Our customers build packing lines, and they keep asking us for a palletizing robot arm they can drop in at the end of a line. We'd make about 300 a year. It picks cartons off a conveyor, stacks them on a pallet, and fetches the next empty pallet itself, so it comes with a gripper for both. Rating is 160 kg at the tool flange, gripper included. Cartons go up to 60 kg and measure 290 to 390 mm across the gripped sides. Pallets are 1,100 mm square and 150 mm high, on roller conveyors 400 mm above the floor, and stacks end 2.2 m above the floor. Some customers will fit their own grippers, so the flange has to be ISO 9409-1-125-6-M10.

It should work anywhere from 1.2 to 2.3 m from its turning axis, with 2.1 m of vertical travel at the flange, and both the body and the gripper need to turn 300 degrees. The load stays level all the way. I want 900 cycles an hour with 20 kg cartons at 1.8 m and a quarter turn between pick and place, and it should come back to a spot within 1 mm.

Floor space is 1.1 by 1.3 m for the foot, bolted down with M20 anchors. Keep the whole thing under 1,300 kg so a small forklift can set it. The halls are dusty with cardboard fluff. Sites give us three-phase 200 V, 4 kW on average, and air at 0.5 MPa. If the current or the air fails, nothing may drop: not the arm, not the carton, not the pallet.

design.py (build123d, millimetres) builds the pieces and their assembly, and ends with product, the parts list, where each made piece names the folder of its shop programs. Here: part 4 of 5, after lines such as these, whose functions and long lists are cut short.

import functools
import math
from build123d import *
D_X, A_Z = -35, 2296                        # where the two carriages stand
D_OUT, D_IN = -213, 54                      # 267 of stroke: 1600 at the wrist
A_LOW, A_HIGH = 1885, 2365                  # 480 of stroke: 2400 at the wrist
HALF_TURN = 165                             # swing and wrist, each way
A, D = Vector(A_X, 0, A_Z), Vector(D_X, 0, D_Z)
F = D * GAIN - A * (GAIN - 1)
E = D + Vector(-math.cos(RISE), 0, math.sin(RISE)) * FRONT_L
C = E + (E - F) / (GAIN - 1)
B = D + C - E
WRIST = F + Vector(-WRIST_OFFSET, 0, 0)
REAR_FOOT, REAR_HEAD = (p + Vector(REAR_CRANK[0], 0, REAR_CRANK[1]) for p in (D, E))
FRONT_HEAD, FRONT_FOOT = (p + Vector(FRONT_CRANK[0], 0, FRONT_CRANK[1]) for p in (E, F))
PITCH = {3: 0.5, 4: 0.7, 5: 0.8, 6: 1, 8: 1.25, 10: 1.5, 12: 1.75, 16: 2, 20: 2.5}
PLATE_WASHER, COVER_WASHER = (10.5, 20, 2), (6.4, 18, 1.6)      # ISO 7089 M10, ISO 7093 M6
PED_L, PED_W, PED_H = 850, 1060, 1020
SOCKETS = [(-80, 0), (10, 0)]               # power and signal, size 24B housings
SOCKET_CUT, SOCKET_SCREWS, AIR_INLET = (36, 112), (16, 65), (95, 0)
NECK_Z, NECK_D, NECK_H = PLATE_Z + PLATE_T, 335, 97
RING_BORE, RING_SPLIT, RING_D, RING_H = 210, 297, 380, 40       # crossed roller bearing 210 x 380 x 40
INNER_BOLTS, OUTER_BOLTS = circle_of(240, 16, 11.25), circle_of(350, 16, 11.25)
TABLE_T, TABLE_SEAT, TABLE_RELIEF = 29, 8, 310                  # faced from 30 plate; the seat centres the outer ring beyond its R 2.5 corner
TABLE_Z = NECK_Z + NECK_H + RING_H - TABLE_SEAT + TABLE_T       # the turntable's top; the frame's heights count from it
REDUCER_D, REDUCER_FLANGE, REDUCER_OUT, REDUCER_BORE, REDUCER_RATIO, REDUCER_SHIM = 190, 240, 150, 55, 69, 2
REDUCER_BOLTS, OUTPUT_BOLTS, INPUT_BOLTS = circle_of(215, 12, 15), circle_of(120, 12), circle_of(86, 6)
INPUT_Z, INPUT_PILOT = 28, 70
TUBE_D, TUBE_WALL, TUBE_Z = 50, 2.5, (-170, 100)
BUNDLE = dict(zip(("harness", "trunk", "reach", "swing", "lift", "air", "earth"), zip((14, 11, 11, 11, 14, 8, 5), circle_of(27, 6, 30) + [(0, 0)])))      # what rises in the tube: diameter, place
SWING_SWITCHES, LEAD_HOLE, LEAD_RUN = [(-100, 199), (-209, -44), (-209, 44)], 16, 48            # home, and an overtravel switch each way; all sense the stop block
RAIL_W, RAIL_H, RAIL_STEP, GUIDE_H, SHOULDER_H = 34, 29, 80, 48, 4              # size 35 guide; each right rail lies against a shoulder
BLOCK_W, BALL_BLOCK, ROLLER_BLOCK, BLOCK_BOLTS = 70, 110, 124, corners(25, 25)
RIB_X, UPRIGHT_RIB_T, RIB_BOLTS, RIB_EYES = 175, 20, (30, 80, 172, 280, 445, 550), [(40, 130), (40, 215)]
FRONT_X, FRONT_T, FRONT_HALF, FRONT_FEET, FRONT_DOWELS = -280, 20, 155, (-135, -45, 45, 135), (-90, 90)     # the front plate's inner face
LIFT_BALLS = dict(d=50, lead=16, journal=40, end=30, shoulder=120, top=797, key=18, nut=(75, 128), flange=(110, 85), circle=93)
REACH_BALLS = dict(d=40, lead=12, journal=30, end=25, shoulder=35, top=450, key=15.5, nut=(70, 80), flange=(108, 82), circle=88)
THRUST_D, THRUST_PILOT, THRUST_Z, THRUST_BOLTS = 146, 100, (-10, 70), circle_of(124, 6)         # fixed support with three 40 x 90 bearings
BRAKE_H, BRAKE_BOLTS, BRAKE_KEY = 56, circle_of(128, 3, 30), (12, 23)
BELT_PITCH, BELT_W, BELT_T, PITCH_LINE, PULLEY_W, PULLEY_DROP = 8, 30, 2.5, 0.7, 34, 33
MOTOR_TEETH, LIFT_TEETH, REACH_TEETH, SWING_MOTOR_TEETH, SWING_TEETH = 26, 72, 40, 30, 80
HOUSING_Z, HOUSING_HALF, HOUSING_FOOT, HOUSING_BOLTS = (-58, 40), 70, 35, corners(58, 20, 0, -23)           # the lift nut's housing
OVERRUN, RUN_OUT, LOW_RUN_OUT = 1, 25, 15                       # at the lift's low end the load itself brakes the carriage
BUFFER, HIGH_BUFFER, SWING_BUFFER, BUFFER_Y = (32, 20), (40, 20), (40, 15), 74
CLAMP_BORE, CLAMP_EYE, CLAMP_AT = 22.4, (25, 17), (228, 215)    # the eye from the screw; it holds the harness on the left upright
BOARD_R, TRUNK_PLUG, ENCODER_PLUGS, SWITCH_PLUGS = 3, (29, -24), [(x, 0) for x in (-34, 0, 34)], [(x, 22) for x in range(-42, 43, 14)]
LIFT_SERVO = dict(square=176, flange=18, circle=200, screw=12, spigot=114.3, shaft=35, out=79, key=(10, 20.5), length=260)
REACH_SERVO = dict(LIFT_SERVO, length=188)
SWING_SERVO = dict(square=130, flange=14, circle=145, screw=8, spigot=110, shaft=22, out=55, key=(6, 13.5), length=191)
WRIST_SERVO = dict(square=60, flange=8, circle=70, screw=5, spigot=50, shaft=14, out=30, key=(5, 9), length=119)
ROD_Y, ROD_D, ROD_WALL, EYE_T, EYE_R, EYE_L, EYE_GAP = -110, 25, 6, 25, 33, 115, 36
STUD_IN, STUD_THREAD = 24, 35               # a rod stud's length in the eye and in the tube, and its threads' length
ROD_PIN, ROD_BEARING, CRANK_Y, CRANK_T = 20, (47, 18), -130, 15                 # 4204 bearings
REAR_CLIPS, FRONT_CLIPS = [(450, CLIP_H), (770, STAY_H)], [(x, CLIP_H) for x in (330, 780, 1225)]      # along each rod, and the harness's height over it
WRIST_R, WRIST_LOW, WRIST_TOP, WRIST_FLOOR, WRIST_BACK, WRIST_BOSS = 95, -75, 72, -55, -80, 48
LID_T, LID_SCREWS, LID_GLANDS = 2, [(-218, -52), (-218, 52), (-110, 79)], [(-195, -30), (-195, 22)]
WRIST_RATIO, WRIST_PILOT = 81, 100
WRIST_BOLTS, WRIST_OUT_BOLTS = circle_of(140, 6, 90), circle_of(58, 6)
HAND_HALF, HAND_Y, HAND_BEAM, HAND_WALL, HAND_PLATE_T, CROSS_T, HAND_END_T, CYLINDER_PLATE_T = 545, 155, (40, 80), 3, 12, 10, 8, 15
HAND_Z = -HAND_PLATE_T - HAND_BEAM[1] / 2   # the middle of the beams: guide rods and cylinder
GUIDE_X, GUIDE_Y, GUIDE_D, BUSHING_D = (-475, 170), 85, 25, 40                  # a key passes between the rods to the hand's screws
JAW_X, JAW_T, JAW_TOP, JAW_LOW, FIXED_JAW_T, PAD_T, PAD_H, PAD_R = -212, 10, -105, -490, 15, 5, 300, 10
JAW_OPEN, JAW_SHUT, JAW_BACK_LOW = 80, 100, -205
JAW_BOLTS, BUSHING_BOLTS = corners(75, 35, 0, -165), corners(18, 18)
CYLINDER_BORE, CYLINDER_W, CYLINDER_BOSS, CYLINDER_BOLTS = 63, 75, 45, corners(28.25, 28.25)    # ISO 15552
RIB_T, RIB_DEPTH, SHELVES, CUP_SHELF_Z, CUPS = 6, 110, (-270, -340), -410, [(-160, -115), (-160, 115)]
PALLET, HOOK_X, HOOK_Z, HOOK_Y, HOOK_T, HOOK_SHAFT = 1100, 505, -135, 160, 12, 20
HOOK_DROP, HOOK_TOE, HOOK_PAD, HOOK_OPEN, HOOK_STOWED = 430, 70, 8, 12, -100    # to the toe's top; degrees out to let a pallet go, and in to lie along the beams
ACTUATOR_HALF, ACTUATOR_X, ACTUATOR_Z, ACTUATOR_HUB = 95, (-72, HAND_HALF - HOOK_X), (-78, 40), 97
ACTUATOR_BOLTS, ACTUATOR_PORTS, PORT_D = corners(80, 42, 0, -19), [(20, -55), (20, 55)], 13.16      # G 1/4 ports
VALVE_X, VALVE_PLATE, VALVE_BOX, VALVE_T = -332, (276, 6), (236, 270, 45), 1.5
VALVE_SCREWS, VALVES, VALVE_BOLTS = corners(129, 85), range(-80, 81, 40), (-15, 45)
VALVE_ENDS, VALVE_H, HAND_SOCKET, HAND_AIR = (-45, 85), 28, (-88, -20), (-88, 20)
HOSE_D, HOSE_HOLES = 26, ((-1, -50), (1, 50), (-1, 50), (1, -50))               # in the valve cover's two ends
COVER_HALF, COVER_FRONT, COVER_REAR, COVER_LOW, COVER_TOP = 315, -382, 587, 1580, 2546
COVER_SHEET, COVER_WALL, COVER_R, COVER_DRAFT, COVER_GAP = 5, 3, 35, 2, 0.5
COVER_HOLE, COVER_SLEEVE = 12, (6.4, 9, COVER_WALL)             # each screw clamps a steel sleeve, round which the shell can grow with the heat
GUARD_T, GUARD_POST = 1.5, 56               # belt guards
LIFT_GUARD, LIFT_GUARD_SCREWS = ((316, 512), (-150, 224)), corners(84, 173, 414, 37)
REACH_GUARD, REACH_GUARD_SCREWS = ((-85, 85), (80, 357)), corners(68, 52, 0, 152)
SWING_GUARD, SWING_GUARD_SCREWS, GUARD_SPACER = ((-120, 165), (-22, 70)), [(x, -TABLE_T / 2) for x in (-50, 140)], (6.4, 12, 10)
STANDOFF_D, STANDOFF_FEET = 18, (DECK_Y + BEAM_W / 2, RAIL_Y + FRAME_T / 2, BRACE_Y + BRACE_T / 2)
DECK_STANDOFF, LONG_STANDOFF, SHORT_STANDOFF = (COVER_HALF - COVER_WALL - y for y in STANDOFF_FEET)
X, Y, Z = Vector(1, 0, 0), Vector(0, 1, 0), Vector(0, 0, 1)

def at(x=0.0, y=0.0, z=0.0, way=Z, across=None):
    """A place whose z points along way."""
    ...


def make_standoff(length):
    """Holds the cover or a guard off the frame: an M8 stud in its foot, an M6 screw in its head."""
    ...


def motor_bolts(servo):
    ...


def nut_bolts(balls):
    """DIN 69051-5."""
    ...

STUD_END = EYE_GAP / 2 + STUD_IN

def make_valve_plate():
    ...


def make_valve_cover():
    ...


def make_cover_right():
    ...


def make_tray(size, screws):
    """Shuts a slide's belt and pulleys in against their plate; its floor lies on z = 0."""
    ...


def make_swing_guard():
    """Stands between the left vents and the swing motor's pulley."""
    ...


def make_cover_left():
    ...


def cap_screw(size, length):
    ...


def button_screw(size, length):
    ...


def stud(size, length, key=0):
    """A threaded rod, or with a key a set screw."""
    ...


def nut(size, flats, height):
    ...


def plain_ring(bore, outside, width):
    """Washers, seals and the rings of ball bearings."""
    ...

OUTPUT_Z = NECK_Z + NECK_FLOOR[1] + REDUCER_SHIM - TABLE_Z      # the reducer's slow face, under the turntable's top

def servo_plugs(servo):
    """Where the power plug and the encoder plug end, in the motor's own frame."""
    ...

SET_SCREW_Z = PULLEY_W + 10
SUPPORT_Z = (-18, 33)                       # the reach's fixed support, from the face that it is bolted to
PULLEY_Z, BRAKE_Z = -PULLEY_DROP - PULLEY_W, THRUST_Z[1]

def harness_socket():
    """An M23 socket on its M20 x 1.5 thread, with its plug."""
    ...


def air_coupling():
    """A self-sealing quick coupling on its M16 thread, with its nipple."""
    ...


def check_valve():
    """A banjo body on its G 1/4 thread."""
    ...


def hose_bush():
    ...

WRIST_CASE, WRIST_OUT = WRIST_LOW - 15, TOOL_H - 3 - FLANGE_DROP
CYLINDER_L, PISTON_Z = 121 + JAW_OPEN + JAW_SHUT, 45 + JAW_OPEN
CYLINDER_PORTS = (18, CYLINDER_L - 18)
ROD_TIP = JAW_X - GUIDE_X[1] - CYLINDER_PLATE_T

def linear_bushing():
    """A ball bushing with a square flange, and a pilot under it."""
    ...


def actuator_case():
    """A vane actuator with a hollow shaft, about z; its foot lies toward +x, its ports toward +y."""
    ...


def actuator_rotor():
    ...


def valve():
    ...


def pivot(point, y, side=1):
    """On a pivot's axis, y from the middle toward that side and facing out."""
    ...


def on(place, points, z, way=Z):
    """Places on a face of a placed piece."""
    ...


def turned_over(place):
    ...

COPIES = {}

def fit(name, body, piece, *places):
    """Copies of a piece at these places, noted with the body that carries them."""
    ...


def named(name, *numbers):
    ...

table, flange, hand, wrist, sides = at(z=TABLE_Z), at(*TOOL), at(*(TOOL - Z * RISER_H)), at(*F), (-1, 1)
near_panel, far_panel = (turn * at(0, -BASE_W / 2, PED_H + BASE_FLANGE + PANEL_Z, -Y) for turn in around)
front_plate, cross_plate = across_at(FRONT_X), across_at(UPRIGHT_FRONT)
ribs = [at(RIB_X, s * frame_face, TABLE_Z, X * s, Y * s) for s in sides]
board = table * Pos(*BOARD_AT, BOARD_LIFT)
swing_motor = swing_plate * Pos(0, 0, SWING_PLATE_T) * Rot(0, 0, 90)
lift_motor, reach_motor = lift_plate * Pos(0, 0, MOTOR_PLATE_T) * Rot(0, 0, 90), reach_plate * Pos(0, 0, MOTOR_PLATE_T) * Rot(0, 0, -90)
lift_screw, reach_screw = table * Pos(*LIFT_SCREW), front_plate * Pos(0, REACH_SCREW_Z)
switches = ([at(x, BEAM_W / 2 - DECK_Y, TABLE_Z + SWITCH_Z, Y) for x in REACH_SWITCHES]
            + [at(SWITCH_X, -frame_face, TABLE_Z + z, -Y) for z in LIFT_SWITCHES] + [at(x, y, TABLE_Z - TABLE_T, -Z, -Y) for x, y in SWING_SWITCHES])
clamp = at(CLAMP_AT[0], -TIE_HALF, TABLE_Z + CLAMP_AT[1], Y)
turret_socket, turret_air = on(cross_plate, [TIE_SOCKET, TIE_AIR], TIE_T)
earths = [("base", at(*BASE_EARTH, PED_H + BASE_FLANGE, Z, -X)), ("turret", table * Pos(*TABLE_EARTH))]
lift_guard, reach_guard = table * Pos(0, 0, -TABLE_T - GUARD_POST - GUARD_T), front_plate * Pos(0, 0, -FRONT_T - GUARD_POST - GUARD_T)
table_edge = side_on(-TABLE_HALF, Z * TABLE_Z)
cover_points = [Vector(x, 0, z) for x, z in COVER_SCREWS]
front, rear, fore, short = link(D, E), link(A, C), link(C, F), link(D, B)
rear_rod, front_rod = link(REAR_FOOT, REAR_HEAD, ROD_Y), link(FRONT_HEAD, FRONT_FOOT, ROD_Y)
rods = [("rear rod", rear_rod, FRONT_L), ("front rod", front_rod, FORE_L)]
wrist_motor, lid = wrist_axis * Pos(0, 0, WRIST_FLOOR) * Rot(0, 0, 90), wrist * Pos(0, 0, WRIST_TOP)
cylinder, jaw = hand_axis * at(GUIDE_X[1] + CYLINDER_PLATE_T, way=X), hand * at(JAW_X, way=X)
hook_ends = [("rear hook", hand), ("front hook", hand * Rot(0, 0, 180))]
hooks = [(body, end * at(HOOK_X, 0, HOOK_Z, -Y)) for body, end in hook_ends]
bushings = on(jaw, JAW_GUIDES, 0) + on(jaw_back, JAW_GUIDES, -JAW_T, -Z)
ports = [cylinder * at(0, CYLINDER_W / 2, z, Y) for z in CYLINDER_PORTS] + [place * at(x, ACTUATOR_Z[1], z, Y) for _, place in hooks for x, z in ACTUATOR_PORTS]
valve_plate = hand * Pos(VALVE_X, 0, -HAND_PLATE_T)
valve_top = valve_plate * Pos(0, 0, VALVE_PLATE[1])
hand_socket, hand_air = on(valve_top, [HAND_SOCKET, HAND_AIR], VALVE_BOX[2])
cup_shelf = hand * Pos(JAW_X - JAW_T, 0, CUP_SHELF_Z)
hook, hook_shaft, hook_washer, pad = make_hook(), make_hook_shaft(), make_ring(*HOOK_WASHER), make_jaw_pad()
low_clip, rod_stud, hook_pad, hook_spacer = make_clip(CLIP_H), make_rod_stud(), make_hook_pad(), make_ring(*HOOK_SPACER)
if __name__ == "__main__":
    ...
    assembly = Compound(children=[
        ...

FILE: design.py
        *fit("Jaw pad", "jaw", pad, jaw * at(0, JAW_LOW + 5 + PAD_H / 2)),  # Jaw pad
        *fit("Linear bushing", "jaw", linear_bushing(), *bushings),  # Linear bushing
        *fit("Bushing screw", "jaw", cap_screw(5, 18), *[p for bushing in bushings for p in on(bushing, BUSHING_BOLTS, 8)]),  # Bushing screw
        *fit("Piston screw", "jaw", cap_screw(12, 30), *on(jaw, [(0, HAND_Z)], -JAW_T, -Z)),  # Piston screw
        *fit("Hook actuator", "hand", actuator_case(), *[place for _, place in hooks]),  # Hook actuator
        *fit("Actuator screw", "hand", cap_screw(8, 20), *[p for _, end in hook_ends for p in on(end * at(HAND_HALF, 0, HOOK_Z, X), ACTUATOR_BOLTS, HAND_END_T)]),  # Actuator screw
        *[c for body, place in hooks for c in fit("Actuator rotor", body, actuator_rotor(), place)],  # Actuator rotor
        *fit("Check valve", "hand", check_valve(), *ports),  # Check valve
        *[c for body, place in hooks for c in fit("Hook spacer", body, hook_spacer, *[place * at(z=s * ACTUATOR_HUB, way=Z * s) for s in sides])],  # Hook spacer
        *[c for body, place in hooks for c in fit("Hook shaft", body, hook_shaft, place)],  # Hook shaft
        *[c for body, place in hooks for c in fit("Hook", body, hook, *[place * Pos(0, 0, s * (HOOK_Y + HOOK_T / 2)) for s in sides])],  # Hook
        *[c for body, place in COPIES["Hook"] for c in fit("Hook pad", body, hook_pad, place)],  # Hook pad
        *[c for body, place in hooks for c in fit("Hook washer", body, hook_washer, *[place * at(z=s * (HOOK_Y + HOOK_T), way=Z * s) for s in sides])],  # Hook washer
        *[c for body, place in COPIES["Hook washer"] for c in fit("Hook screw", body, cap_screw(6, 16), place * Pos(0, 0, 3))],  # Hook screw
        *fit("Valve plate", "hand", make_valve_plate(), valve_plate),  # Valve plate
        *fit("Solenoid valve", "hand", valve(), *on(valve_top, [(0, y) for y in VALVES[:2]], 0)),  # Solenoid valve
        *fit("Vacuum ejector", "hand", valve(), *on(valve_top, [(0, VALVES[2])], 0)),  # Vacuum ejector
        *fit("Regulator", "hand", valve(), *on(valve_top, [(0, VALVES[3])], 0)),  # Regulator
        *fit("Bus module", "hand", valve(), *on(valve_top, [(0, VALVES[4])], 0)),  # Bus module
        *fit("Valve screw", "hand", cap_screw(4, 35), *on(valve_top, [(x, y) for x in VALVE_BOLTS for y in VALVES], VALVE_H)),  # Valve screw
        *fit("Valve cover", "hand", make_valve_cover(), valve_top),  # Valve cover
        *fit("Valve cover screw", "hand", button_screw(5, 8), *on(valve_top, VALVE_SCREWS, VALVE_T)),  # Valve cover screw
        *fit("Harness socket", "hand", harness_socket(), hand_socket),  # Harness socket
        *fit("Socket nut", "hand", nut(20, 24, 4), turned_over(hand_socket) * Pos(0, 0, VALVE_T)),  # Socket nut
        *fit("Air coupling", "hand", air_coupling(), hand_air),  # Air coupling
        *fit("Air coupling nut", "hand", nut(16, 24, 8), turned_over(hand_air) * Pos(0, 0, VALVE_T)),  # Air coupling nut
        *fit("Hose bush", "hand", hose_bush(), *[valve_top * at(s * (VALVE_BOX[0] / 2 - VALVE_T), v, (VALVE_BOX[2] - VALVE_T) / 2, X * s) for s, v in HOSE_HOLES]),  # Hose bush

        *fit("Deck standoff", "turret", make_standoff(DECK_STANDOFF), *[pivot(cover_points[0], STANDOFF_FEET[0], s) for s in sides]),  # Deck standoff
        *fit("Long standoff", "turret", make_standoff(LONG_STANDOFF), *[pivot(p, STANDOFF_FEET[1], s) for p in cover_points[1:3] for s in sides]),  # Long standoff
        *fit("Short standoff", "turret", make_standoff(SHORT_STANDOFF), *[pivot(cover_points[3], STANDOFF_FEET[2], s) for s in sides]),  # Short standoff
        *fit("Guard post", "turret", make_standoff(GUARD_POST), *on(table, LIFT_GUARD_SCREWS, -TABLE_T, -Z), *on(front_plate, REACH_GUARD_SCREWS, -FRONT_T, -Z)),  # Guard post
        *fit("Standoff stud", "turret", stud(8, 25), *[place * Pos(0, 0, 15) for name in ("Deck standoff", "Long standoff", "Short standoff", "Guard post") for _, place in COPIES[name]]),  # Standoff stud
        *fit("Lift belt guard", "turret", make_tray(LIFT_GUARD, LIFT_GUARD_SCREWS), lift_guard),  # Lift belt guard
        *fit("Reach belt guard", "turret", make_tray(REACH_GUARD, REACH_GUARD_SCREWS), reach_guard),  # Reach belt guard
        *fit("Guard screw", "turret", button_screw(6, 10), *on(lift_guard, LIFT_GUARD_SCREWS, 0, -Z), *on(reach_guard, REACH_GUARD_SCREWS, 0, -Z)),  # Guard screw
        *fit("Guard spacer", "turret", plain_ring(*GUARD_SPACER), *on(table_edge, SWING_GUARD_SCREWS, 0)),  # Guard spacer
        *fit("Swing belt guard", "turret", make_swing_guard(), table_edge * Pos(0, 0, GUARD_SPACER[2])),  # Swing belt guard
        *fit("Swing guard screw", "turret", button_screw(6, 25), *on(table_edge, SWING_GUARD_SCREWS, GUARD_SPACER[2] + 2 * GUARD_T)),  # Swing guard screw
        *fit("Left cover", "turret", make_cover_left(), at()),  # Left cover
        *fit("Right cover", "turret", make_cover_right(), at()),  # Right cover
        *fit("Cover sleeve", "turret", plain_ring(*COVER_SLEEVE), *[pivot(p, COVER_HALF - COVER_WALL, s) for p in cover_points for s in sides]),  # Cover sleeve
        *fit("Cover washer", "turret", plain_ring(*COVER_WASHER), *[pivot(p, COVER_HALF, s) for p in cover_points for s in sides]),  # Cover washer
        *fit("Cover screw", "turret", button_screw(6, 16), *[pivot(p, COVER_HALF + COVER_WASHER[2], s) for p in cover_points for s in sides]),  # Cover screw
    ])

    # ============================================================ what each piece is
    CREAM, BLUE, GREY, DARK, BLACK, ZINC = "#ebe7cb paint", "#1b2c5a paint", "#b9bfc5 paint", "#6f777b paint", "blackened steel", "zinc steel"
    MILD, STRONG, SHAFT, FREE, ALLOY, SHEET = "mild steel S235", "structural steel S355", "alloy steel 42CrMo4", "free-cutting steel 11SMnPb30", "aluminium 6061-T6", "aluminium 5052-H32"
    made = {
        (MILD, GREY): ["Pedestal foot", "Pedestal shell", "Pedestal header", "Pedestal rib", "Pedestal top", "Pedestal door", "Base foot", "Base shell", "Base top", "Base panel", "Socket panel", "Valve cover"],
        (MILD, BLUE): ["Base plate", "Neck", "Triangle", "Triangle hub", "Rear rod", "Front rod", "Harness clip", "Harness stay", "Rod eye"],
        (STRONG, BLUE): ["Stop block"],
        (MILD, DARK): ["Turntable", "Left upright", "Right upright", "Upright rib", "Brace", "Left deck beam", "Right deck beam", "Front plate", "Cross plate", "Cover post",
                       "Hand plate", "Hand beam", "Hand end", "Guide plate", "Cylinder plate", "Valve plate"],
        (MILD, CREAM): ["Lift carriage", "Lift lug", "Tube end", "Link plate", "Forearm side", "Forearm back", "Forearm belly"],
        (STRONG, CREAM): ["Front arm tube", "Front arm cheek", "Rear arm tube", "Rear arm cheek", "Top cheek", "Hub"],
        (MILD, ZINC): ["Swing motor plate", "Seat plate", "Cable tube", "Lift motor plate", "Reach motor plate", "Jack block", "Switch dog"],
        (STRONG, ZINC): ["Upright cap", "Head plate"],
        (MILD, BLACK): ["Reach carriage", "Rod bracket", "Nut bracket", "Pivot block", "Reducer shim"],
        (FREE, ZINC): ["Post", "End washer", "Pulley washer", "Buffer post", "Brace spacer", "Deck standoff", "Long standoff", "Short standoff", "Guard post", "Rod spacer", "Wrist stop", "Hook washer"],
        ("steel C45", BLACK): ["Cone spacer", "Triangle spacer", "Hook shaft"],
        ("steel C45", "nickel"): ["Tool flange"],
        (SHAFT, "steel"): ["Pivot pin", "Shoulder pin", "Elbow pin", "Seal sleeve"],
        (SHAFT, ZINC): ["Rod pin", "Rod stud"],
        (SHAFT, BLACK): ["Swing dog"],
        ("hardened shaft steel", "steel"): ["Guide rod"],
        (ALLOY, BLUE): ["Pivot cap", "Small cap"],
        (ALLOY, "aluminium"): ["Hand riser", "Fixed jaw", "Hook", "Hook spacer", "Board spacer"],
        (SHEET, DARK): ["Moving jaw", "Jaw back", "Jaw rib", "Jaw shelf", "Cup shelf"],
        (SHEET, CREAM): ["Wrist lid", "Lift belt guard", "Reach belt guard", "Swing belt guard"],
        ("aluminium A356", CREAM): ["Wrist bracket"],
        ("rubber NBR", "black rubber"): ["Jaw pad", "Hook pad"],
        ("PC", CREAM): ["Left cover", "Right cover"],
        ("FR4", "green"): ["Junction board"],
    }
    pieces = {name: {"folder": name.lower().replace(" ", "_"), "material": material, "finish": finish} for (material, finish), names in made.items() for name in names}

    # Cap screws are class 12.9. All screws and set screws are set with medium thread locker, except the earth screws;
    # the cover's carry a nylon patch instead, since the locker would craze its polycarbonate, and are tightened to 3 Nm.
    standard = {
        "ISO4762 M4x8": ["Socket screw"], "ISO4762 M4x16": ["Switch screw"], "ISO4762 M4x30": ["Board screw"], "ISO4762 M4x35": ["Valve screw"],
        "ISO4762 M5x12": ["Dog screw"], "ISO4762 M5x16": ["Wrist motor screw"], "ISO4762 M5x18": ["Bushing screw"],
        "ISO4762 M6x12": ["Earth screw"], "ISO4762 M6x16": ["Hook screw"], "ISO4762 M6x25": ["Swing pulley screw"],
        "ISO4762 M8x20": ["End screw", "Actuator screw"], "ISO4762 M8x25": ["Swing motor screw", "Reach block screw", "Lift block screw"],
        "ISO4762 M8x30": ["Rail screw", "Wrist reducer screw", "Flange screw", "Rod bracket screw", "Cylinder screw"],
        "ISO4762 M8x35": ["Buffer post screw", "Jack block screw"], "ISO4762 M8x40": ["Nut bracket screw", "Jack screw"], "ISO4762 M8x45": ["Wrist stop screw"], "ISO4762 M8x70": ["Brake screw"],
        "ISO4762 M10x25": ["Reach nut screw"], "ISO4762 M10x30": ["Reducer screw", "Motor plate screw", "Support screw", "Guide rod screw", "Jaw screw"],
        "ISO4762 M10x35": ["Lift nut screw", "Foot screw"], "ISO4762 M10x45": ["Rib screw"], "ISO4762 M10x55": ["Cross plate screw"], "ISO4762 M10x65": ["Beam screw"],
        "ISO4762 M10x70": ["Lift support screw"], "ISO4762 M10x75": ["Hand screw"], "ISO4762 M10x100": ["Seat screw"], "ISO4762 M10x110": ["Post screw"],
        "ISO4762 M12x30": ["Motor screw", "Piston screw"], "ISO4762 M12x35": ["Plate screw"], "ISO4762 M12x40": ["Neck screw", "Upright cap screw"],
        "ISO4762 M12x45": ["Inner ring screw", "Outer ring screw", "Output screw"], "ISO4762 M12x50": ["Pivot block screw"], "ISO4762 M12x55": ["Nut housing screw"], "ISO4762 M12x60": ["Brace screw"],
        "ISO4762 M16x40": ["Upright screw"], "ISO4762 M20x55": ["Base bolt"], "ISO10642 M8x20": ["Pulley screw"], "ISO10642 M12x35": ["Pin screw"],
        "ISO7380 M5x8": ["Valve cover screw", "Door screw"], "ISO7380 M5x12": ["Lid screw"], "ISO7380 M6x10": ["Panel screw", "Guard screw"], "ISO7380 M6x16": ["Cover screw", "Clamp screw"], "ISO7380 M6x25": ["Swing guard screw"],
        "ISO7380 M8x12": ["Wrist side screw"],
        "ISO4026 M8x10": ["Pulley set screw"], "ISO4026 M8x16": ["Swing set screw"], "ROD M8x25": ["Standoff stud"], "ISO4035 M8": ["Jack nut"], "ISO4035 M12": ["Eye nut"],
        "ISO4032 M20": ["Base nut"], "ISO4035 M16": ["Air inlet nut", "Air coupling nut", "Rod nut", "Cup nut"], "ISO7089 M10": ["Swing plate washer", "Plate washer"],
        "ISO2338 10x24": ["Flange dowel"], "ISO2338 10x30": ["Frame dowel"], "ISO2338 10x40": ["Block dowel"],
    }
    pieces |= {name: {"bought": size} for size, names in standard.items() for name in names}
    pieces["Cover screw"]["finish"] = CREAM

    def threads(size, points, z0, z1, male=False, pitch=None):
        return [{"male": male, "d": size, "pitch": pitch or PITCH[size], "from": [x, y, z0], "to": [x, y, z1]} for x, y in points]

    def cross_thread(size, start, end):
        return [{"male": False, "d": size, "pitch": PITCH[size], "from": start, "to": end}]

    def buy(what, finish, *parts, material="steel"):
        """The parts of one bought unit, each (name, grams) or (name, grams, threads)."""
        for name, grams, *tapped_holes in parts:
            pieces[name] = {"bought": what, "finish": finish, "material": material, "grams": grams} | ({"threads": tapped_holes[0]} if tapped_holes else {})

    def screw_threads(balls, nut_face):
        return threads(8, middle, PULLEY_Z + 1, PULLEY_Z + 21) + threads(balls["journal"], middle, -PULLEY_DROP, nut_face, True, 1.5)

    def port_threads(places):
        return [{"male": False, "d": PORT_D, "pitch": 1.337, "from": [x, y, z], "to": [x, y - 11, z]} for x, y, z in places]

    middle, motor_black = [(0, 0)], "#202226 paint"
    pieces["Rod stud"]["threads"] = threads(16, middle, -STUD_END, STUD_THREAD - STUD_END, True) + threads(12, middle, STUD_END, STUD_END - STUD_THREAD, True)
    pieces["Rod eye"]["threads"] = cross_thread(12, [EYE_L, 0, 0], [EYE_L - STUD_IN - 8, 0, 0])
    for name, (_, _, length) in zip(("Rear rod", "Front rod"), rods):
        pieces[name]["threads"] = [t for z, s in ((EYE_L + EYE_GAP, 1), (length - EYE_L - EYE_GAP, -1)) for t in threads(16, middle, z, z + s * (STUD_IN + 8))]
    buy("crossed roller bearing 210 x 380 x 40, sealed", "steel", ("Swing bearing inner", 9700), ("Swing bearing outer", 11600, threads(12, OUTER_BOLTS, RING_H, 0)))
    buy("cycloidal reducer 69:1, hollow 55, 1600 Nm, 4000 Nm at start and stop, grease-filled", "steel", ("Swing reducer case", 10500), ("Swing reducer input", 2200, threads(6, INPUT_BOLTS, INPUT_Z, INPUT_Z - 9)),
        ("Swing reducer output", 9800, threads(12, OUTPUT_BOLTS, OUTPUT_Z, OUTPUT_Z + 24)))
    buy("cycloidal reducer 81:1, 167 Nm, with sealed output bearings", "steel", ("Wrist reducer case", 3400, threads(5, motor_bolts(WRIST_SERVO), WRIST_FLOOR, WRIST_FLOOR - 11)), ("Wrist reducer input", 170),
        ("Wrist reducer output", 1500, threads(8, WRIST_OUT_BOLTS, WRIST_OUT, WRIST_OUT + 16)))
    buy("AC servo motor 200 V 4 kW, 19.1 Nm, with 24 V 44 Nm brake, thermal protector and 17-bit absolute encoder", motor_black, ("Lift stator", 20000), ("Lift rotor", 7000))
    buy("AC servo motor 200 V 2 kW, 9.55 Nm, with 24 V 13.7 Nm brake, thermal protector and 17-bit absolute encoder", motor_black, ("Reach stator", 12500), ("Reach rotor", 4500))
    buy("AC servo motor 200 V 2 kW, 9.55 Nm, 4000 rpm, with 24 V 13.7 Nm brake, thermal protector and 17-bit absolute encoder", motor_black, ("Swing stator", 8000), ("Swing rotor", 2700))
    buy("AC servo motor 200 V 400 W, 1.27 Nm, with 24 V 1.27 Nm brake, thermal protector and battery-less absolute encoder", motor_black, ("Wrist stator", 1350), ("Wrist rotor", 400))
    buy("ground ball screw 50 x 16, 863 long, C 110 kN, with flanged nut, wipers and grease nipple", "steel", ("Lift screw", 11500, screw_threads(LIFT_BALLS, THRUST_Z[0])), ("Lift nut", 2900))
    buy("ground ball screw 40 x 12, 516 long, with flanged nut, wipers and grease nipple", "steel", ("Reach screw", 4200, screw_threads(REACH_BALLS, SUPPORT_Z[0])), ("Reach nut", 2000))
    buy("nut housing for a 50 mm ball screw", BLACK, ("Nut housing", 6400, threads(10, nut_bolts(LIFT_BALLS), HOUSING_Z[1], HOUSING_Z[1] - 22)))
    buy("fixed support unit, size 40, with three 40 x 90 angular contact thrust bearings, Ca 95 kN", BLACK, ("Lift support housing", 6500, threads(8, BRAKE_BOLTS, THRUST_Z[1], THRUST_Z[1] - 18)), ("Lift support sleeve", 1300))
    buy("spring-applied safety brake 80 Nm, 24 V 55 W, bore 40", motor_black, ("Screw brake", 4800), ("Screw brake hub", 900))
    buy("fixed support unit, size 30, with paired 60 degree angular contact bearings", BLACK, ("Support housing", 1500), ("Support sleeve", 500))
    buy("linear roller guide, size 35, rail 810 with two blocks, C 58 kN", "steel", ("Lift rail", 4900), ("Lift block", 1500, threads(8, BLOCK_BOLTS, GUIDE_H, GUIDE_H - 13)))
    buy("linear guide, size 35, rail 560 with two blocks", "steel", ("Reach rail", 3450), ("Reach block", 1300, threads(8, BLOCK_BOLTS, GUIDE_H, GUIDE_H - 13)))
    buy("taper roller bearing 32008, 40 x 68 x 19", "steel", ("Bearing cone", 170), ("Bearing cup", 100))
    buy("ball bearing 6008-2RS, 40 x 68 x 15", "steel", ("Triangle bearing inner", 80), ("Triangle bearing outer", 110))
    buy("double-row ball bearing 4204-2RS, 20 x 47 x 18", "steel", ("Rod bearing inner", 50), ("Rod bearing outer", 90))
    buy("shim rings DIN 988, 40 x 50, a stack of 0.1 to 1 thick", "steel", ("Shoulder shim", 8))

    buy("circlip for a bore DIN 472, 47 x 1.75", BLACK, ("Eye circlip", 7.5), material="spring steel")
    pieces["Eye circlip"]["flexible"] = True
    buy("diamond dowel pin, hardened and ground, shank 10 r6 x 15, head 9.97 x 15", "steel", ("Diamond pin", 15))
    buy("end cover for a 60 bore", "black rubber", ("End cover", 12), material="rubber NBR")
    buy("shaft seal 50 x 68 x 8", "black rubber", ("Pivot seal", 22), material="rubber NBR")
    buy("self-locking shaft nut KMK 6, M30 x 1.5", "steel", ("Lock nut", 50, threads(REACH_BALLS["journal"], middle, 0, -9, pitch=1.5)))
    buy("precision lock nut M40 x 1.5", "steel", ("Lift lock nut", 190, threads(LIFT_BALLS["journal"], middle, 0, -18, pitch=1.5)))
    buy("parallel key DIN 6885, 8 x 7 x 28", "steel", ("Pulley key", 12))
    buy("parallel key DIN 6885, 12 x 8 x 40", "steel", ("Brake key", 30))
    buy("timing pulley 26-8M-30, flanged, bore 35", BLACK, ("Motor pulley", 850, cross_thread(8, [30, 0, SET_SCREW_Z], [20.8, 0, SET_SCREW_Z])))
    buy("timing pulley 30-8M-30, flanged, bore 22", BLACK, ("Swing motor pulley", 1300, cross_thread(8, [30, 0, SET_SCREW_Z], [13.8, 0, SET_SCREW_Z])))
    buy("timing pulley 72-8M-30, bore 30", BLACK, ("Lift pulley", 3400), material="cast iron")
    buy("timing pulley 40-8M-30, bore 25", BLACK, ("Reach pulley", 1350), material="cast iron")
    buy("timing pulley 80-8M-30, bore 55", BLACK, ("Swing pulley", 4100), material="cast iron")
    for name, length in (("Swing belt", 880), ("Lift belt", 840), ("Reach belt", 560)):
        buy(f"timing belt {length}-8M-30", "black rubber", (name, round(0.17 * length)), material="rubber CR")
    for name, (across, high), grams in (("Low buffer", BUFFER, 35), ("Outer buffer", BUFFER, 35), ("Inner buffer", BUFFER, 35), ("High buffer", HIGH_BUFFER, 55), ("Swing buffer", SWING_BUFFER, 45)):
        buy(f"urethane buffer {across} x {high} with M8 stud", "#c8892a plastic", (name, grams, threads(8, middle, 0, -12, True)), material="TPU")
    buy("urethane-jacketed steel stop pin 14 x 18 with M8 stud", "black plastic", ("Wrist dog", 18, threads(8, middle, 0, -12, True)))
    buy("inductive proximity switch 24 V, normally closed, senses at 5 mm", "#d9a520 plastic", ("Limit switch", 35), material="PBT")
    buy("modular heavy-duty connector 24B with keyed hood, 500 V, 100 A and 40 A power contacts", DARK, ("Socket", 520), material="aluminium")
    buy("hybrid connector M23, socket and keyed plug, 4 x 20 A 630 V and 12 signal contacts", "nickel", ("Harness socket", 140, threads(20, middle, 0, -15, True, 1.5)), material="brass")
    buy("lock nut M20 x 1.5", "nickel", ("Socket nut", 6, threads(20, middle, 0, 4, pitch=1.5)), material="brass")
    buy("self-sealing bulkhead air coupling with nipple, 8 tube", "nickel", ("Air coupling", 80, threads(16, middle, 0, -16, True)), material="brass")
    buy("bulkhead push-in air fitting, 8 tube", "nickel", ("Air inlet", 45, threads(16, middle, 0, -18, True)), material="brass")
    buy("cable grommet for a 26 hole", "black rubber", ("Hose bush", 2), material="rubber EPDM")
    buy("slit cable grommet for a 32 hole", "black rubber", ("Lid grommet", 6), ("Clip grommet", 7), material="rubber EPDM")     # an M23 plug passes the hole
    buy("slit cable bush for a 32 hole", "black rubber", ("Rib bush", 5), material="rubber EPDM")
    buy("large washer ISO 7093, M6", CREAM, ("Cover washer", 3))
    buy("conduit end bush for a 50 x 2.5 tube", "black rubber", ("Tube bush", 5), material="rubber EPDM")
    buy("slit cable gland insert for a 45 bore, seven ways", "black rubber", ("Tube gland", 25), material="rubber EPDM")
    buy("hinged cable clamp for a 22 bundle, M6 eye", "black plastic", ("Cable clamp", 10), material="PA6")
    buy("ring terminal DIN 46234, M6, 6 mm2", "tin", ("Earth lug", 2), material="copper")
    buy("toothed washer DIN 6797, M6", ZINC, ("Earth washer", 0.3))
    buy("spacer sleeve 6.4 x 12 x 10", ZINC, ("Guard spacer", 6))
    buy("spacer sleeve 6.4 x 9 x 3", ZINC, ("Cover sleeve", 0.7))
    buy("double-acting pneumatic cylinder ISO 15552, bore 63, stroke 180, extended rod with M12 socket, with two position switches", "aluminium",
        ("Clamp cylinder", 2500, threads(8, CYLINDER_BOLTS, 0, 18) + port_threads([(0, CYLINDER_W / 2, z) for z in CYLINDER_PORTS])), ("Clamp piston", 1600, threads(12, middle, ROD_TIP, ROD_TIP + 24)), material="aluminium")
    buy("double-acting pneumatic vane actuator with square hollow shaft and set stops, 150 Nm at 0.5 MPa, with three position switches", "aluminium", ("Actuator rotor", 1700),
        ("Hook actuator", 4600, [t for z, y in ACTUATOR_BOLTS for t in cross_thread(8, [ACTUATOR_X[1], y, z], [ACTUATOR_X[1] - 13, y, z])] + port_threads([(x, ACTUATOR_Z[1], z) for x, z in ACTUATOR_PORTS])), material="aluminium")
    buy("pilot-operated check valve G 1/4, with hand release", "nickel", ("Check valve", 55, threads(PORT_D, middle, 0, -8, True, 1.337)), material="brass")
    buy("flanged self-aligning ball bushing 25, sealed, C 3.8 kN", "steel", ("Linear bushing", 300))
    buy("bellows suction cup 80 on a sprung M16 stem", "#24508c rubber", ("Suction cup", 210, threads(16, middle, 0, 35, True)), material="rubber NBR")
    # With the coils dead the valves vent the hoses, and the check valves in the ports shut: the clamp and the hooks keep their hold without current or air.
    buy("solenoid valve 5/3, open centre, with silencers, 24 V 1 W", "aluminium", ("Solenoid valve", 160), material="aluminium")
    buy("vacuum ejector with valve, check valve and vacuum switch, 24 V 1 W", "aluminium", ("Vacuum ejector", 180), material="aluminium")
    buy("pressure regulator 0.5 MPa with pressure switch, 24 V", "aluminium", ("Regulator", 180), material="aluminium")
    buy("fieldbus module 24 V, 8 outputs and 8 inputs", "black plastic", ("Bus module", 130), material="PBT")

    # ============================================================ joins
    def pairs(first, second, kind):
        """Each of the first copies with each of the second."""
        return [[a, b, kind] for a in first for b in second]

    def each(first, second, kind):
        """The first copies in turn with the second."""
        return [[a, b, kind] for a, b in zip(first, second, strict=True)]

    bearing_seats = [name for name in named("Hub") for _ in sides] + named("Pivot block")
    joins = (  # MIG fillet welds; the jaw's are TIG
        pairs(named("Pedestal shell"), ["Pedestal foot-1", "Pedestal top-1", *named("Pedestal header")], "weld") + pairs(named("Pedestal header") + named("Pedestal rib"), ["Pedestal top-1"], "weld")
        + pairs(named("Pedestal rib"), named("Pedestal shell"), "weld")
        + pairs(named("Base shell"), ["Base foot-1", "Base top-1"], "weld") + [["Base shell-1", "Base shell-2", "weld"], ["Stop block-1", "Base plate-1", "weld"]]
        + [["Cable tube-1", "Seat plate-1", "weld"], ["Triangle hub-1", "Triangle-1", "weld"]]
        + pairs(named("Lift lug"), ["Lift carriage-1", "Hub-1"], "weld") + pairs(named("Link plate"), named("Hub", 2, 4), "weld")
        + pairs(named("Front arm cheek") + named("Top cheek", 1, 2) + named("Tube end", 1, 2), ["Front arm tube-1"], "weld")
        + pairs(named("Rear arm cheek") + named("Top cheek", 3, 4) + named("Tube end", 3, 4), ["Rear arm tube-1"], "weld")
        + pairs(named("Forearm side"), ["Forearm back-1", "Forearm belly-1", *named("Hub", 3, 5, 6)], "weld")
        + pairs(["Harness clip-1", "Harness stay-1"], ["Rear rod-1"], "weld") + pairs(named("Harness clip", 2, 3, 4), ["Front rod-1"], "weld")
        + pairs(["Hand plate-1", "Guide plate-1", "Cylinder plate-1", "Valve plate-1", *named("Hand end")], named("Hand beam"), "weld")
        + pairs(named("Jaw rib") + named("Jaw shelf") + ["Cup shelf-1"], ["Moving jaw-1"], "weld") + pairs(named("Jaw shelf") + ["Cup shelf-1", "Jaw back-1"], named("Jaw rib"), "weld")
        + each(named("Bearing cup"), bearing_seats, "press") + each(named("Pivot seal"), bearing_seats, "press")
        + pairs(named("Triangle bearing outer"), ["Triangle hub-1"], "press") + each(named("Rod bearing outer"), named("Rod eye"), "press")
        + each(named("End cover"), named("Pivot block"), "press") + pairs(named("Block dowel") + named("Diamond pin", 4, 5), ["Reach carriage-1"], "press") + each(named("Flange dowel"), ["Tool flange-1", "Hand riser-1"], "press")
        + pairs(named("Frame dowel") + named("Diamond pin", 1, 2, 3) + ["Swing dog-1"], ["Turntable-1"], "press") + pairs(named("Rib bush"), ["Upright rib-1"], "press")
        + each(named("Jaw pad"), ["Fixed jaw-1", "Moving jaw-1"], "glue") + each(named("Hook pad"), named("Hook"), "glue")
        + each(named("Eye circlip"), named("Rod eye"), "snap")
        + pairs(named("Lid grommet"), ["Wrist lid-1"], "snap") + pairs(named("Hose bush"), ["Valve cover-1"], "snap") + pairs(["Tube bush-1", "Tube gland-1"], ["Cable tube-1"], "press")
        + each(named("Clip grommet"), ["Harness clip-1", "Harness stay-1", *named("Harness clip", 2, 3, 4)], "snap"))

    # ============================================================ motion
    def hinge(name, carrier, moves, point, axis=Y, **more):
        return {"name": name, "type": "hinge", "on": carrier, "moves": moves, "at": list(point), "axis": list(axis)} | more

    def slide(name, carrier, moves, point, axis, travel):
        return {"name": name, "type": "slide", "on": carrier, "moves": moves, "at": list(point), "axis": list(axis), "range": travel}

    def in_plane(point, y):
        return [point.X, y, point.Z]

    reach_range, lift_range = [D_X - D_IN, D_X - D_OUT], [A_Z - A_HIGH, A_Z - A_LOW]
    # At full reach and either end of the lift the arm is nearly straight and has no run-out left: the controller enters these two corners at creep speed.
    joints = [
        hinge("swing", "base", "turret", Z * (NECK_Z + NECK_H + RING_H / 2), Z, range=[-HALF_TURN, HALF_TURN]),
        slide("reach", "turret", "reach carriage", D, -X, reach_range),
        slide("lift", "turret", "lift carriage", A, -Z, lift_range),
        hinge("shoulder", "reach carriage", "front arm", D), hinge("elbow", "front arm", "forearm", E), hinge("wrist pivot", "forearm", "wrist", F),
        hinge("rear arm pivot", "lift carriage", "rear arm", A), hinge("link pivot", "front arm", "short link", D), hinge("triangle pivot", "front arm", "triangle", in_plane(E, CRANK_Y)),
        hinge("rear rod pivot", "reach carriage", "rear rod", in_plane(REAR_FOOT, ROD_Y)), hinge("front rod pivot", "triangle", "front rod", in_plane(FRONT_HEAD, ROD_Y)),
        hinge("wrist", "wrist", "hand", WRIST + Z * WRIST_OUT, Z, range=[-HALF_TURN, HALF_TURN]),
        hinge("swing input", "turret", "swing input", Z * TABLE_Z, Z), hinge("swing rotor", "turret", "swing rotor", swing_motor.position, Z),
        hinge("lift screw", "turret", "lift screw", lift_screw.position, Z), hinge("lift rotor", "turret", "lift rotor", lift_motor.position, Z),
        hinge("reach screw", "turret", "reach screw", reach_screw.position, X), hinge("reach rotor", "turret", "reach rotor", reach_motor.position, X),
        hinge("wrist rotor", "wrist", "wrist rotor", wrist_motor.position, Z),
        slide("clamp", "hand", "jaw", cylinder.position, X, [-JAW_OPEN, JAW_SHUT]),
        *[hinge(body, "hand", body, place.position, Plane(place).z_dir, range=[HOOK_STOWED, HOOK_OPEN]) for body, place in hooks],
    ]
    loops = [{"between": between, "at": list(point), "axis": list(Y)} for between, point in (
        (["rear arm", "forearm"], C), (["short link", "rear arm"], B), (["rear rod", "triangle"], in_plane(REAR_HEAD, ROD_Y)), (["front rod", "wrist"], in_plane(FRONT_FOOT, ROD_Y)))]
    couples = [
        {"follows": "swing input", "drive": "swing", "ratio": REDUCER_RATIO, "between": ["Swing reducer input-1", "Swing reducer output-1"], "unit": True},
        {"follows": "swing rotor", "drive": "swing input", "between": ["Swing motor pulley-1", "Swing pulley-1"], "belt": "Swing belt-1"},
        {"follows": "lift screw", "drive": "lift", "ratio": 360 / LIFT_BALLS["lead"], "between": ["Lift screw-1", "Lift nut-1"], "unit": True},
        {"follows": "lift rotor", "drive": "lift screw", "between": ["Motor pulley-1", "Lift pulley-1"], "belt": "Lift belt-1"},
        {"follows": "reach screw", "drive": "reach", "ratio": 360 / REACH_BALLS["lead"], "between": ["Reach screw-1", "Reach nut-1"], "unit": True},
        {"follows": "reach rotor", "drive": "reach screw", "between": ["Motor pulley-2", "Reach pulley-1"], "belt": "Reach belt-1"},
        {"follows": "wrist rotor", "drive": "wrist", "ratio": -WRIST_RATIO, "between": ["Wrist reducer input-1", "Wrist reducer output-1"], "unit": True},
    ]
    stops = [{"joint": joint, "at": end, "between": between} for joint, end, between in (
        ("reach", reach_range[0] - RUN_OUT, ["Reach carriage-1", "Inner buffer-1"]), ("reach", reach_range[1] + RUN_OUT, ["Nut bracket-1", "Outer buffer-1"]),
        ("lift", lift_range[0] - RUN_OUT, ["Lift carriage-1", "High buffer-1"]), ("lift", lift_range[1] + LOW_RUN_OUT, ["Lift carriage-1", "Low buffer-1"]),
        ("clamp", -JAW_OPEN, ["Clamp piston-1", "Clamp cylinder-1"]), ("clamp", JAW_SHUT, ["Clamp piston-1", "Clamp cylinder-1"]))]

    def servo_drive(joint, torque, gain, travel, rpm=3000, most=math.inf):
        """gain: force or torque at the joint for 1 Nm, after losses; travel: mm or degrees a motor turn. Peak is three times rated, or the most that the gearing bears."""
        return {"joint": joint, "by": [f"{joint.title()} stator-1", f"{joint.title()} rotor-1"], "rated": round(torque * gain), "peak": round(min(3 * torque * gain, most)), "speed": round(rpm / 60 * travel), "brake": True}

    swing_ratio = REDUCER_RATIO * SWING_TEETH / SWING_MOTOR_TEETH
    lift_step, reach_step = LIFT_BALLS["lead"] * MOTOR_TEETH / LIFT_TEETH, REACH_BALLS["lead"] * MOTOR_TEETH / REACH_TEETH
    drives = [
        servo_drive("swing", 9.55, 0.8 * swing_ratio, 360 / swing_ratio, rpm=4000, most=4000),
        servo_drive("reach", 9.55, 0.9 * 2000 * math.pi / reach_step, reach_step),
        servo_drive("lift", 19.1, 0.9 * 2000 * math.pi / lift_step, lift_step),
        servo_drive("wrist", 1.27, 0.8 * WRIST_RATIO, 360 / WRIST_RATIO),
        {"joint": "clamp", "by": ["Clamp cylinder-1", "Clamp piston-1"], "rated": 1400, "peak": 1400, "speed": 300},
        *[{"joint": body, "by": [f"Hook actuator-{k}", f"Actuator rotor-{k}"], "rated": 150, "peak": 150, "speed": 120} for k, (body, _) in enumerate(hooks, 1)],
    ]

    # ============================================================ cables
    # The 30 A breaker (10.4 kVA), the amplifiers with their braking resistors, the 24 V supply and the two-channel stop relay stand in the floor cabinet.
    # The stop button or an overtravel switch has the amplifiers brake every axis at peak torque; the relay then cuts their supply and drops all five brakes.
    # The lift's amplifier watches its holding torque: if the belt fails and the torque goes, the brake on the screw drops.
    #   200 V three-phase from three amplifiers, through the power socket, each cable with its earth core and 24 V 1.5 A brake pair:
    #     lift 24 A (72 A peak), 6 mm2 on the 100 A contacts, with a second pair for the screw's brake, 24 V 2.3 A;
    #     reach 11 A (33 A) and swing 12.5 A (38 A), 2.5 mm2 on the 40 A contacts.
    #   200 V from the fourth, through the signal socket and the arm harness: wrist 2.6 A (9 A), 0.75 mm2 with its earth core and 24 V 0.3 A brake pair.
    #   Earth, 6 mm2, from the power socket to a screw on the base and on to one on the turntable.
    #   5 V 0.6 A from the amplifiers, through the signal socket and the junction board: the swing, reach and lift encoders; the board's 3.6 V cell keeps their count.
    #     The wrist encoder's pairs run in the arm harness; it needs no cell.
    #   24 V 0.5 A from the cabinet: the home switch and six overtravel switches, through the board and its fuse, to the controller's inputs and the stop relay.
    #   24 V 1 A and a fieldbus pair, through the harness, to the hand's module. Its outputs: two valves and the ejector.
    #     Its inputs: clamp open and shut empty, each hook open, gripping and stowed (the two hooks in series), vacuum, and air pressure.
    #   Air from the inlet, along the harness, to the regulator and the valves: two hoses to the clamp cylinder, two to each hook actuator, one to each suction cup.
    # Every line that rises in the tube ends in a plug or lug on the turret, so that the swing belt can be changed; the arm harness and the hand each unplug.
    # Plugs on the motors and the board, and the splices and tees where cables branch, are not drawn
    def way(body, place, *points):
        """Points (x, y, z, dx, dy, dz) of a cable, in a placed frame."""
        frame = Plane(place)
        return [[body, list(frame.from_local_coords(p[:3])), list((frame.from_local_coords(p[3:]) - frame.origin).normalized())] for p in points]

    def cable(diameter, *ways, finish="black rubber"):
        return {"d": diameter, "finish": finish, "through": [point for part in ways for point in part]}

    def up_the_tube(name):
        x, y = BUNDLE[name][1]
        return way("base", table, (x, y, TUBE_Z[0] - 20, 0, 0, 1)) + way("turret", table, (x, y, TUBE_Z[1] + 5, 0, 0, 1))

    def riser(name, panel_point, *ways, inside=-20, **more):
        """A cable from the socket panel up the swing axis; it hangs in a loop in the pedestal, which takes the swing's twist."""
        diameter, (x, y) = BUNDLE[name]
        loop = way("base", at(z=PED_H), (x - panel_point[0] / 2, 150 + y, 30, 0, 0, -1), (x - panel_point[0] / 4, 75 + y, -140, 0, -1, 0), (x, y, 30, 0, 0, 1))
        return cable(diameter, way("base", far_panel, (*panel_point, inside, 0, 0, -1)), loop, up_the_tube(name), *ways, **more)

    def through_the_rib(k, across, up=0):
        """Toward the rear, through an eye of the left rib, so far off its middle."""
        x, y = RIB_EYES[k]
        return way("turret", ribs[0], *[(x + across, y + up, z, 0, 0, -1) for z in (UPRIGHT_RIB_T / 2, -UPRIGHT_RIB_T / 2)])

    def lug(k, sign):
        body, place = earths[k]
        return way(body, place, (21, 0, 4, sign, 0, 0))

    def plug(motor, servo, k):
        return way("turret", motor, (*servo_plugs(servo)[k], 0, -1, 0))

    def header(x, y):
        return way("turret", board, (x, y, 12, 0, 0, 1))

    def lead(k):
        return way("turret", switches[k], (0, 26, 6, 0, -1, 0))

    def up_the_arm(y):
        """From the clamp over the rear rod's foot in a loop that has the slack for full reach, along both rods and into the wrist; y: its side of the bundle."""
        return (way("turret", clamp, (CLAMP_EYE[0], 0, CLAMP_EYE[1] + y, 0, -1, 0)) + way("turret", table, (255, ROD_Y - 12 + y, 490, 0.4, 0, 1))
                + way("rear rod", rear_rod, (120, 150, y - 8, 1, -0.35, 0), (208, 52, y - 8, 1, -0.45, 0), *[(x, high, y, 1, k * 0.28, 0) for k, (x, high) in enumerate(REAR_CLIPS)])
                + way("triangle", at(*E), (185, -150 + y, 200, -1, -0.15, 0.1), (-75, -172 + y, 130, -1, 0, -0.6))
                + way("front rod", front_rod, *[(x, high, y, 1, 0, 0) for x, high in FRONT_CLIPS])
                + way("wrist", wrist, (-238, -65 + y, 230, -0.2, 0.3, -1)) + way("wrist", lid, (LID_GLANDS[0][0], LID_GLANDS[0][1] + 0.7 * y, 10, 0, 0, -1)))

    def to_the_hand(y, end, length):
        """The loop that lets the wrist turn, to a plug of this length."""
        return (way("wrist", lid, (LID_GLANDS[1][0], LID_GLANDS[1][1] + y, 10, 0, 0, 1), (-275, 10 + y, 215, -0.35, 0, 1), (-465, y, 360, -1, 0, 0))
                + way("hand", flange, (-498, y, 340, 0, 0, -1)) + way("hand", end, (0, 0, length, 0, 0, -1)))

    def from_the_valves(k, y, z, valve_y):
        end, middle_y = HOSE_HOLES[k]
        turn = math.copysign(1, middle_y - valve_y)
        over = (end * 55 + 20, middle_y + y - 5 * turn, VALVE_H + 9, end, 0.5 * turn, 0)
        return way("hand", valve_top, (20, valve_y, VALVE_H, 0.3 * end, turn, 0.5), over, *[(end * (VALVE_BOX[0] / 2 + out), middle_y + y, (VALVE_BOX[2] - VALVE_T) / 2 + z, end, 0, 0) for out in (-20, 15)])

    def to_a_cup(k):
        x, y = CUPS[k]
        return (from_the_valves(0, 11 * k - 5.5, 0, VALVES[2]) + way("hand", hand, (-715, -70 + 11 * k, -150, 0, 0, -1), (-600, -80 + 11 * k, -342, 1, 0, 0))
                + way("jaw", cup_shelf, (x - 50, 0.8 * y if k == 0 else 20, 175, 1, k, 0.4), (x, y, 90, 0, 0, -1), (x, y, 32, 0, 0, -1)))

    def to_a_port(k):
        return way("hand", ports[k], (0, 0, 30, 0, 0, -1))

    def to_the_rear(k, y, z, valve_y):
        """Out of the valve cover and past the riser."""
        return from_the_valves(k, y, z, valve_y) + way("hand", hand, (0, math.copysign(100, HOSE_HOLES[k][1]) + y, 14 + z, 1, 0, 0))

    def under_the_table(k):
        x, y = SWING_SWITCHES[k]
        return way("turret", table, (x - LEAD_RUN, y, 6, 0, 0, -1), (x - LEAD_RUN, y, -20, 0, 0, -1)) + lead(4 + k)

    (power_x, _), (signal_x, _) = SOCKETS
    air, blue, earth = "#1d2433 rubber", "#2f6fb5 plastic", "#8fb32e plastic"
    cables = [
        riser("lift", (power_x, -35), way("turret", table, (65, -90, 150, 0.6, -1, -0.1), (98, -185, 132, 0.2, -1, 0)), through_the_rib(0, 5), way("turret", table, (290, -247, 125, 1, 0, 0), (390, -255, 130, 1, 0, 0)), plug(lift_motor, LIFT_SERVO, 0)),
        cable(5, way("turret", table, (*BUNDLE["lift"][1], TUBE_Z[1] + 5, 0, 0, 1), (70, -85, 165, 0.6, -1, 0), (110, -190, 145, 0.2, -1, 0)), through_the_rib(0, -2, 9),
              way("turret", table, (300, -240, 150, 1, 0, 0.1), (420, -212, 175, 1, 0.3, 0), (510, -180, 160, 1, 1, -0.3), (537, -86, 130, 0, 1, -0.2), (527, 70, 100, -0.1, 1, 0)), way("turret", lift_screw, (THRUST_D / 2, 0, BRAKE_Z + BRAKE_H / 2, -1, 0, 0))),
        riser("reach", (power_x, 0), way("turret", table, (-45, 80, 160, -0.6, 1, 0), (-135, 175, 135, -1, 0.2, 0)), plug(reach_motor, REACH_SERVO, 0)),
        riser("swing", (power_x, 35), way("turret", table, (-45, -75, 170, -0.5, -1, 0), (-135, -165, 174, -0.3, -1, 0)), plug(swing_motor, SWING_SERVO, 0)),
        riser("trunk", (signal_x, -30), way("turret", table, (15, 100, 165, 0.1, 1, 0)), way("turret", board, (*TRUNK_PLUG, 60, 0, 0, -1), (*TRUNK_PLUG, 12, 0, 0, -1))),
        riser("harness", (signal_x, 30), way("turret", table, (40, -65, 175, 0.5, -1, 0)), way("turret", turret_socket, (0, 0, -35, 0, 0, 1), (0, 0, -15, 0, 0, 1))),
        riser("air", AIR_INLET, way("turret", table, (50, -55, 190, 1, -1, 0)), way("turret", turret_air, (0, 0, -30, 0, 0, 1), (0, 0, -16, 0, 0, 1)), inside=-14, finish=air),
        cable(14, way("turret", turret_socket, (0, 0, 56, 0, 0, 1)), up_the_arm(-4), way("wrist", lid, (LID_GLANDS[0][0], LID_GLANDS[0][1] - 3.5, -25, 0, 0, -1))),
        cable(8, way("turret", turret_air, (0, 0, 44, 0, 0, 1)), up_the_arm(7), way("wrist", lid, (LID_GLANDS[0][0] - 8, -2, -45, 0, 1, 0)), to_the_hand(6, hand_air, 44), finish=air),
        cable(5, way("base", far_panel, (power_x, -50, -20, 0, 0, -1)), way("base", at(z=PED_H), (-45, 225, 70, -0.3, 0, -1)), lug(0, -1), finish=earth),
        cable(5, lug(0, 1), way("base", at(z=PED_H), (-50, 165, 30, 0, -0.5, -1), (-25, 75, -120, 0.3, -1, 0), (0, 0, 30, 0, 0, 1)), up_the_tube("earth"), way("turret", table, (-60, 75, 130, -1, 1, -0.6), (-125, 130, 20, -1, 0, -0.6)), lug(1, -1), finish=earth),
        cable(12, way("wrist", lid, (LID_GLANDS[1][0], LID_GLANDS[1][1] - 4.5, -25, 0, 0, 1)), to_the_hand(-4.5, hand_socket, 56)),
        cable(5, way("wrist", lid, (LID_GLANDS[0][0], LID_GLANDS[0][1] - 3.5, -25, 0, 0, -1), (-198, -8, -58, 0, 1, 0), (LID_GLANDS[1][0], LID_GLANDS[1][1] - 4.5, -25, 0, 0, 1))),
        *[cable(4, way("wrist", lid, (LID_GLANDS[0][0], LID_GLANDS[0][1] - 3.5, -25, 0, 0, -1), (-215, -12, z, 0, 1, 0)), way("wrist", wrist_motor, (*servo_plugs(WRIST_SERVO)[k], 0, -1, 0))) for k, z in enumerate((-68, -30))],
        cable(6, header(*ENCODER_PLUGS[0]), way("turret", table, (-70, 130, 120, -0.3, -1, 0.2)), plug(reach_motor, REACH_SERVO, 1)),
        cable(6, header(*ENCODER_PLUGS[1]), way("turret", table, (25, 130, 195, 0, -1, 0.2), (-10, -60, 210, -0.5, -1, 0.1), (-100, -170, 250, -0.3, -1, 0.4)), plug(swing_motor, SWING_SERVO, 1)),
        cable(6, header(*ENCODER_PLUGS[2]), way("turret", table, (95, 100, 105, 0, -1, 0), (110, -110, 120, 0.1, -1, 0), (118, -200, 125, 0.3, -1, 0)), through_the_rib(0, -8),
              way("turret", table, (250, -238, 130, 1, -0.2, 0), (340, -265, 160, 1, 0, 0.6), (420, -225, 250, 0.4, 1, 0.2)), plug(lift_motor, LIFT_SERVO, 1)),
        cable(4, header(*SWITCH_PLUGS[0]), way("turret", table, (-110, 215, 45, -1, -0.3, -0.4)), under_the_table(0)),
        cable(4, header(*SWITCH_PLUGS[1]), way("turret", table, (-130, 175, 45, -1, -0.6, -0.3), (-225, 100, 22, -0.4, -1, 0), (-252, 10, 22, -0.1, -1, 0)), under_the_table(1)),
        cable(4, header(*SWITCH_PLUGS[2]), way("turret", table, (-130, 182, 52, -1, -0.6, -0.3), (-230, 105, 28, -0.5, -1, 0)), under_the_table(2)),
        cable(4, header(*SWITCH_PLUGS[3]), way("turret", table, (-45, 110, 205, 0, -1, 0.2), (-55, -70, 215, -0.5, -1, 0), (-150, -104, 228, -1, 0, 0.1)), lead(0)),
        cable(4, header(*SWITCH_PLUGS[4]), way("turret", table, (45, 110, 200, 0, -1, 0.2), (80, -70, 210, 0.6, -1, 0.1)), lead(1)),
        cable(4, header(*SWITCH_PLUGS[5]), way("turret", table, (105, 100, 130, 0, -1, 0.2), (105, -130, 205, 0, -1, 0.1), (120, -215, 215, 0.6, -1, 0)), through_the_rib(1, -4), way("turret", table, (225, -207, 200, 1, 0.2, -0.4)), lead(2)),
        cable(4, header(*SWITCH_PLUGS[6]), way("turret", table, (112, 100, 138, 0, -1, 0.2), (99, -130, 212, 0, -1, 0.1), (115, -222, 218, 0.6, -1, 0)), through_the_rib(1, 4),
              way("turret", table, (204, -225, 270, 0, 0.3, 1), (198, -208, 660, 0, 0, 1), (225, -206, 690, 1, 0, 0)), lead(3)),
        cable(5, way("hand", hand_socket, (0, 0, -15, 0, 0, -1)), way("hand", valve_top, (-75, 30, 8, 0.3, 1, 0), (VALVE_ENDS[0], VALVES[4], 12, 1, 0, 0))),
        cable(6, way("hand", hand_air, (0, 0, -16, 0, 0, -1)), way("hand", valve_top, (VALVE_ENDS[0], VALVES[3], 12, 1, 0, 0)), finish=air),
        *[cable(d, way("hand", valve_top, (VALVE_ENDS[1], VALVES[source], z, 1, 0, 0), (VALVE_ENDS[1] + 20, (VALVES[source] + y) / 2, z, 0, -1, 0), (VALVE_ENDS[1], y, z, -1, 0, 0)), finish=finish)
          for d, source, z, finish in ((3, 4, 5, "black rubber"), (6, 3, 12, air)) for y in VALVES[:source]],
        *[cable(10, to_a_cup(k)) for k in (0, 1)],
        *[cable(6, to_the_rear(1, -4, 8 * k - 4, VALVES[0]), way("hand", hand, (GUIDE_X[1] + z - 30, 25, 50, 1, -0.5, 0)), to_a_port(k), finish=blue) for k, z in enumerate(CYLINDER_PORTS)],
        *[cable(6, to_the_rear(1, 4, 4 * s, VALVES[1]), way("hand", hand, (HOOK_X - 60, 90, 14 + 4 * s, 1, -0.1, 0)), to_a_port(k), finish=blue) for k, s in zip((2, 3), sides)],
        *[cable(6, from_the_valves(2, 0, 7 * s, VALVES[1]), to_a_port(k), finish=blue) for k, s in zip((4, 5), sides)],
        cable(4, to_the_rear(3, 4, 0, VALVES[4]), way("hand", hand, (GUIDE_X[1] + 40, -80, 12, 1, 0.2, -0.1)), way("hand", cylinder, (-CYLINDER_W / 2, 15, CYLINDER_L / 2, 1, 0, 0))),
        cable(4, to_the_rear(3, -4, 0, VALVES[4]), way("hand", hand, (HOOK_X - 70, -95, 5, 1, 0.1, -0.3)), way("hand", hooks[0][1], (-15, ACTUATOR_Z[1], 75, 0, -1, 0))),
        cable(4, from_the_valves(2, 7, 0, VALVES[4]), way("hand", hooks[1][1], (0, ACTUATOR_Z[1], 80, 0, -1, 0))),
    ]

    # ============================================================ order of assembly
    def put(names, direction, travel):
        return [{"put": names, "from": list(direction), "travel": travel}]

    def along(names, *moves):
        return [{"put": names, "path": [list(move) for move in moves]}]

    def axially(name, travel, *numbers, sign=1):
        """Copies that come in along their own z, those of one direction in one step."""
        steps = {}
        for copy in named(name, *numbers):
            axis = Plane(COPIES[name][int(copy.rpartition("-")[2]) - 1][1]).z_dir * sign
            steps.setdefault(tuple(round(v, 6) + 0.0 for v in axis), []).append(copy)
        return [step for axis, names in steps.items() for step in put(names, axis, travel)]

    def group(name, first, *steps):
        return [{"group": name, "steps": [{"put": first}] + [step for part in steps for step in part]}]

    def one(name, direction, travel):
        return put([name + "-1"], direction, travel)

    def bearings(k):
        """Fills hub k: a cup and its greased cone, the spacer, the other cup and cone, then seals and sleeves."""
        near, far = (axially("Bearing cup", 50, n) + axially("Bearing cone", 50, n) for n in (2 * k - 1, 2 * k))
        return near + axially("Cone spacer", 150, k) + far + axially("Pivot seal", 30, 2 * k - 1, 2 * k) + axially("Seal sleeve", 30, 2 * k - 1, 2 * k)

    def capped(name, *numbers):
        skip = len(COPIES["Pivot cap"]) * (name == "Small cap")
        return axially(name, 20, *numbers) + axially("Pin screw", 45, *[k + skip for k in numbers])

    def earthed(k, travel):
        return [step for name in ("Earth washer", "Earth lug", "Earth screw") for step in along([f"{name}-{k}"], Z * 20, Y * -100, Z * travel)]

    def arm(name, ends, cheeks):
        return group(name.lower(), [name + " tube-1"], axially("Tube end", 30, *ends, sign=-1), *[put([c], Y * s, 40) for c, s in zip(cheeks, sides * 2)])

    def drive_unit(axis, k, plate_way):
        return group(axis.lower() + " motor", [f"{axis} stator-1", f"{axis} rotor-1"], put([f"Motor pulley-{k}"], -plate_way, 80), axially("Pulley set screw", 20, k),
                     one(f"{axis} motor plate", -plate_way, 100), axially("Motor screw", 40, *range(4 * k - 3, 4 * k + 1)))

    def screw_ends(axis, k, lock, out):
        return (one(lock, -out, 60) + put([f"Pulley key-{k}"], Plane(COPIES["Pulley key"][k - 1][1]).x_dir, 20) + one(f"{axis} pulley", -out, 40)
                + axially("Pulley washer", 10, k) + axially("Pulley screw", 25, k) + [{"put": [f"{axis} belt-1"], "in_place": "wound"}])

    def upright(name, k):
        return group(name.lower(), [name + "-1"], put([f"Upright rib-{k}"], Y * sides[k - 1], 30), axially("Rib screw", 60, *range(6 * k - 5, 6 * k + 1)))

    def rod_unit(name, k, lugs, grommets, pins):
        ends, frame = (2 * k - 1, 2 * k), Plane(rods[k - 1][1])
        return group(name.lower(), [name + "-1"], put(lugs, frame.y_dir, 30), axially("Clip grommet", 20, *grommets), *[
            put([f"Rod stud-{e}"], frame.x_dir * s, 60) + put([f"Rod nut-{e}"], frame.x_dir * s, 80) + put([f"Eye nut-{e}"], frame.x_dir * s, 60) + put([f"Rod eye-{e}"], frame.x_dir * s, 60)
            + put([f"Rod bearing inner-{e}", f"Rod bearing outer-{e}"], Y, 40) + put([f"Eye circlip-{e}"], Y, 20) for e, s in zip(ends, sides)], axially("Rod pin", 60, *pins, sign=-1), axially("Rod spacer", 50, *pins))

    arm_way, fore_way = Plane(front).x_dir, Plane(fore).x_dir
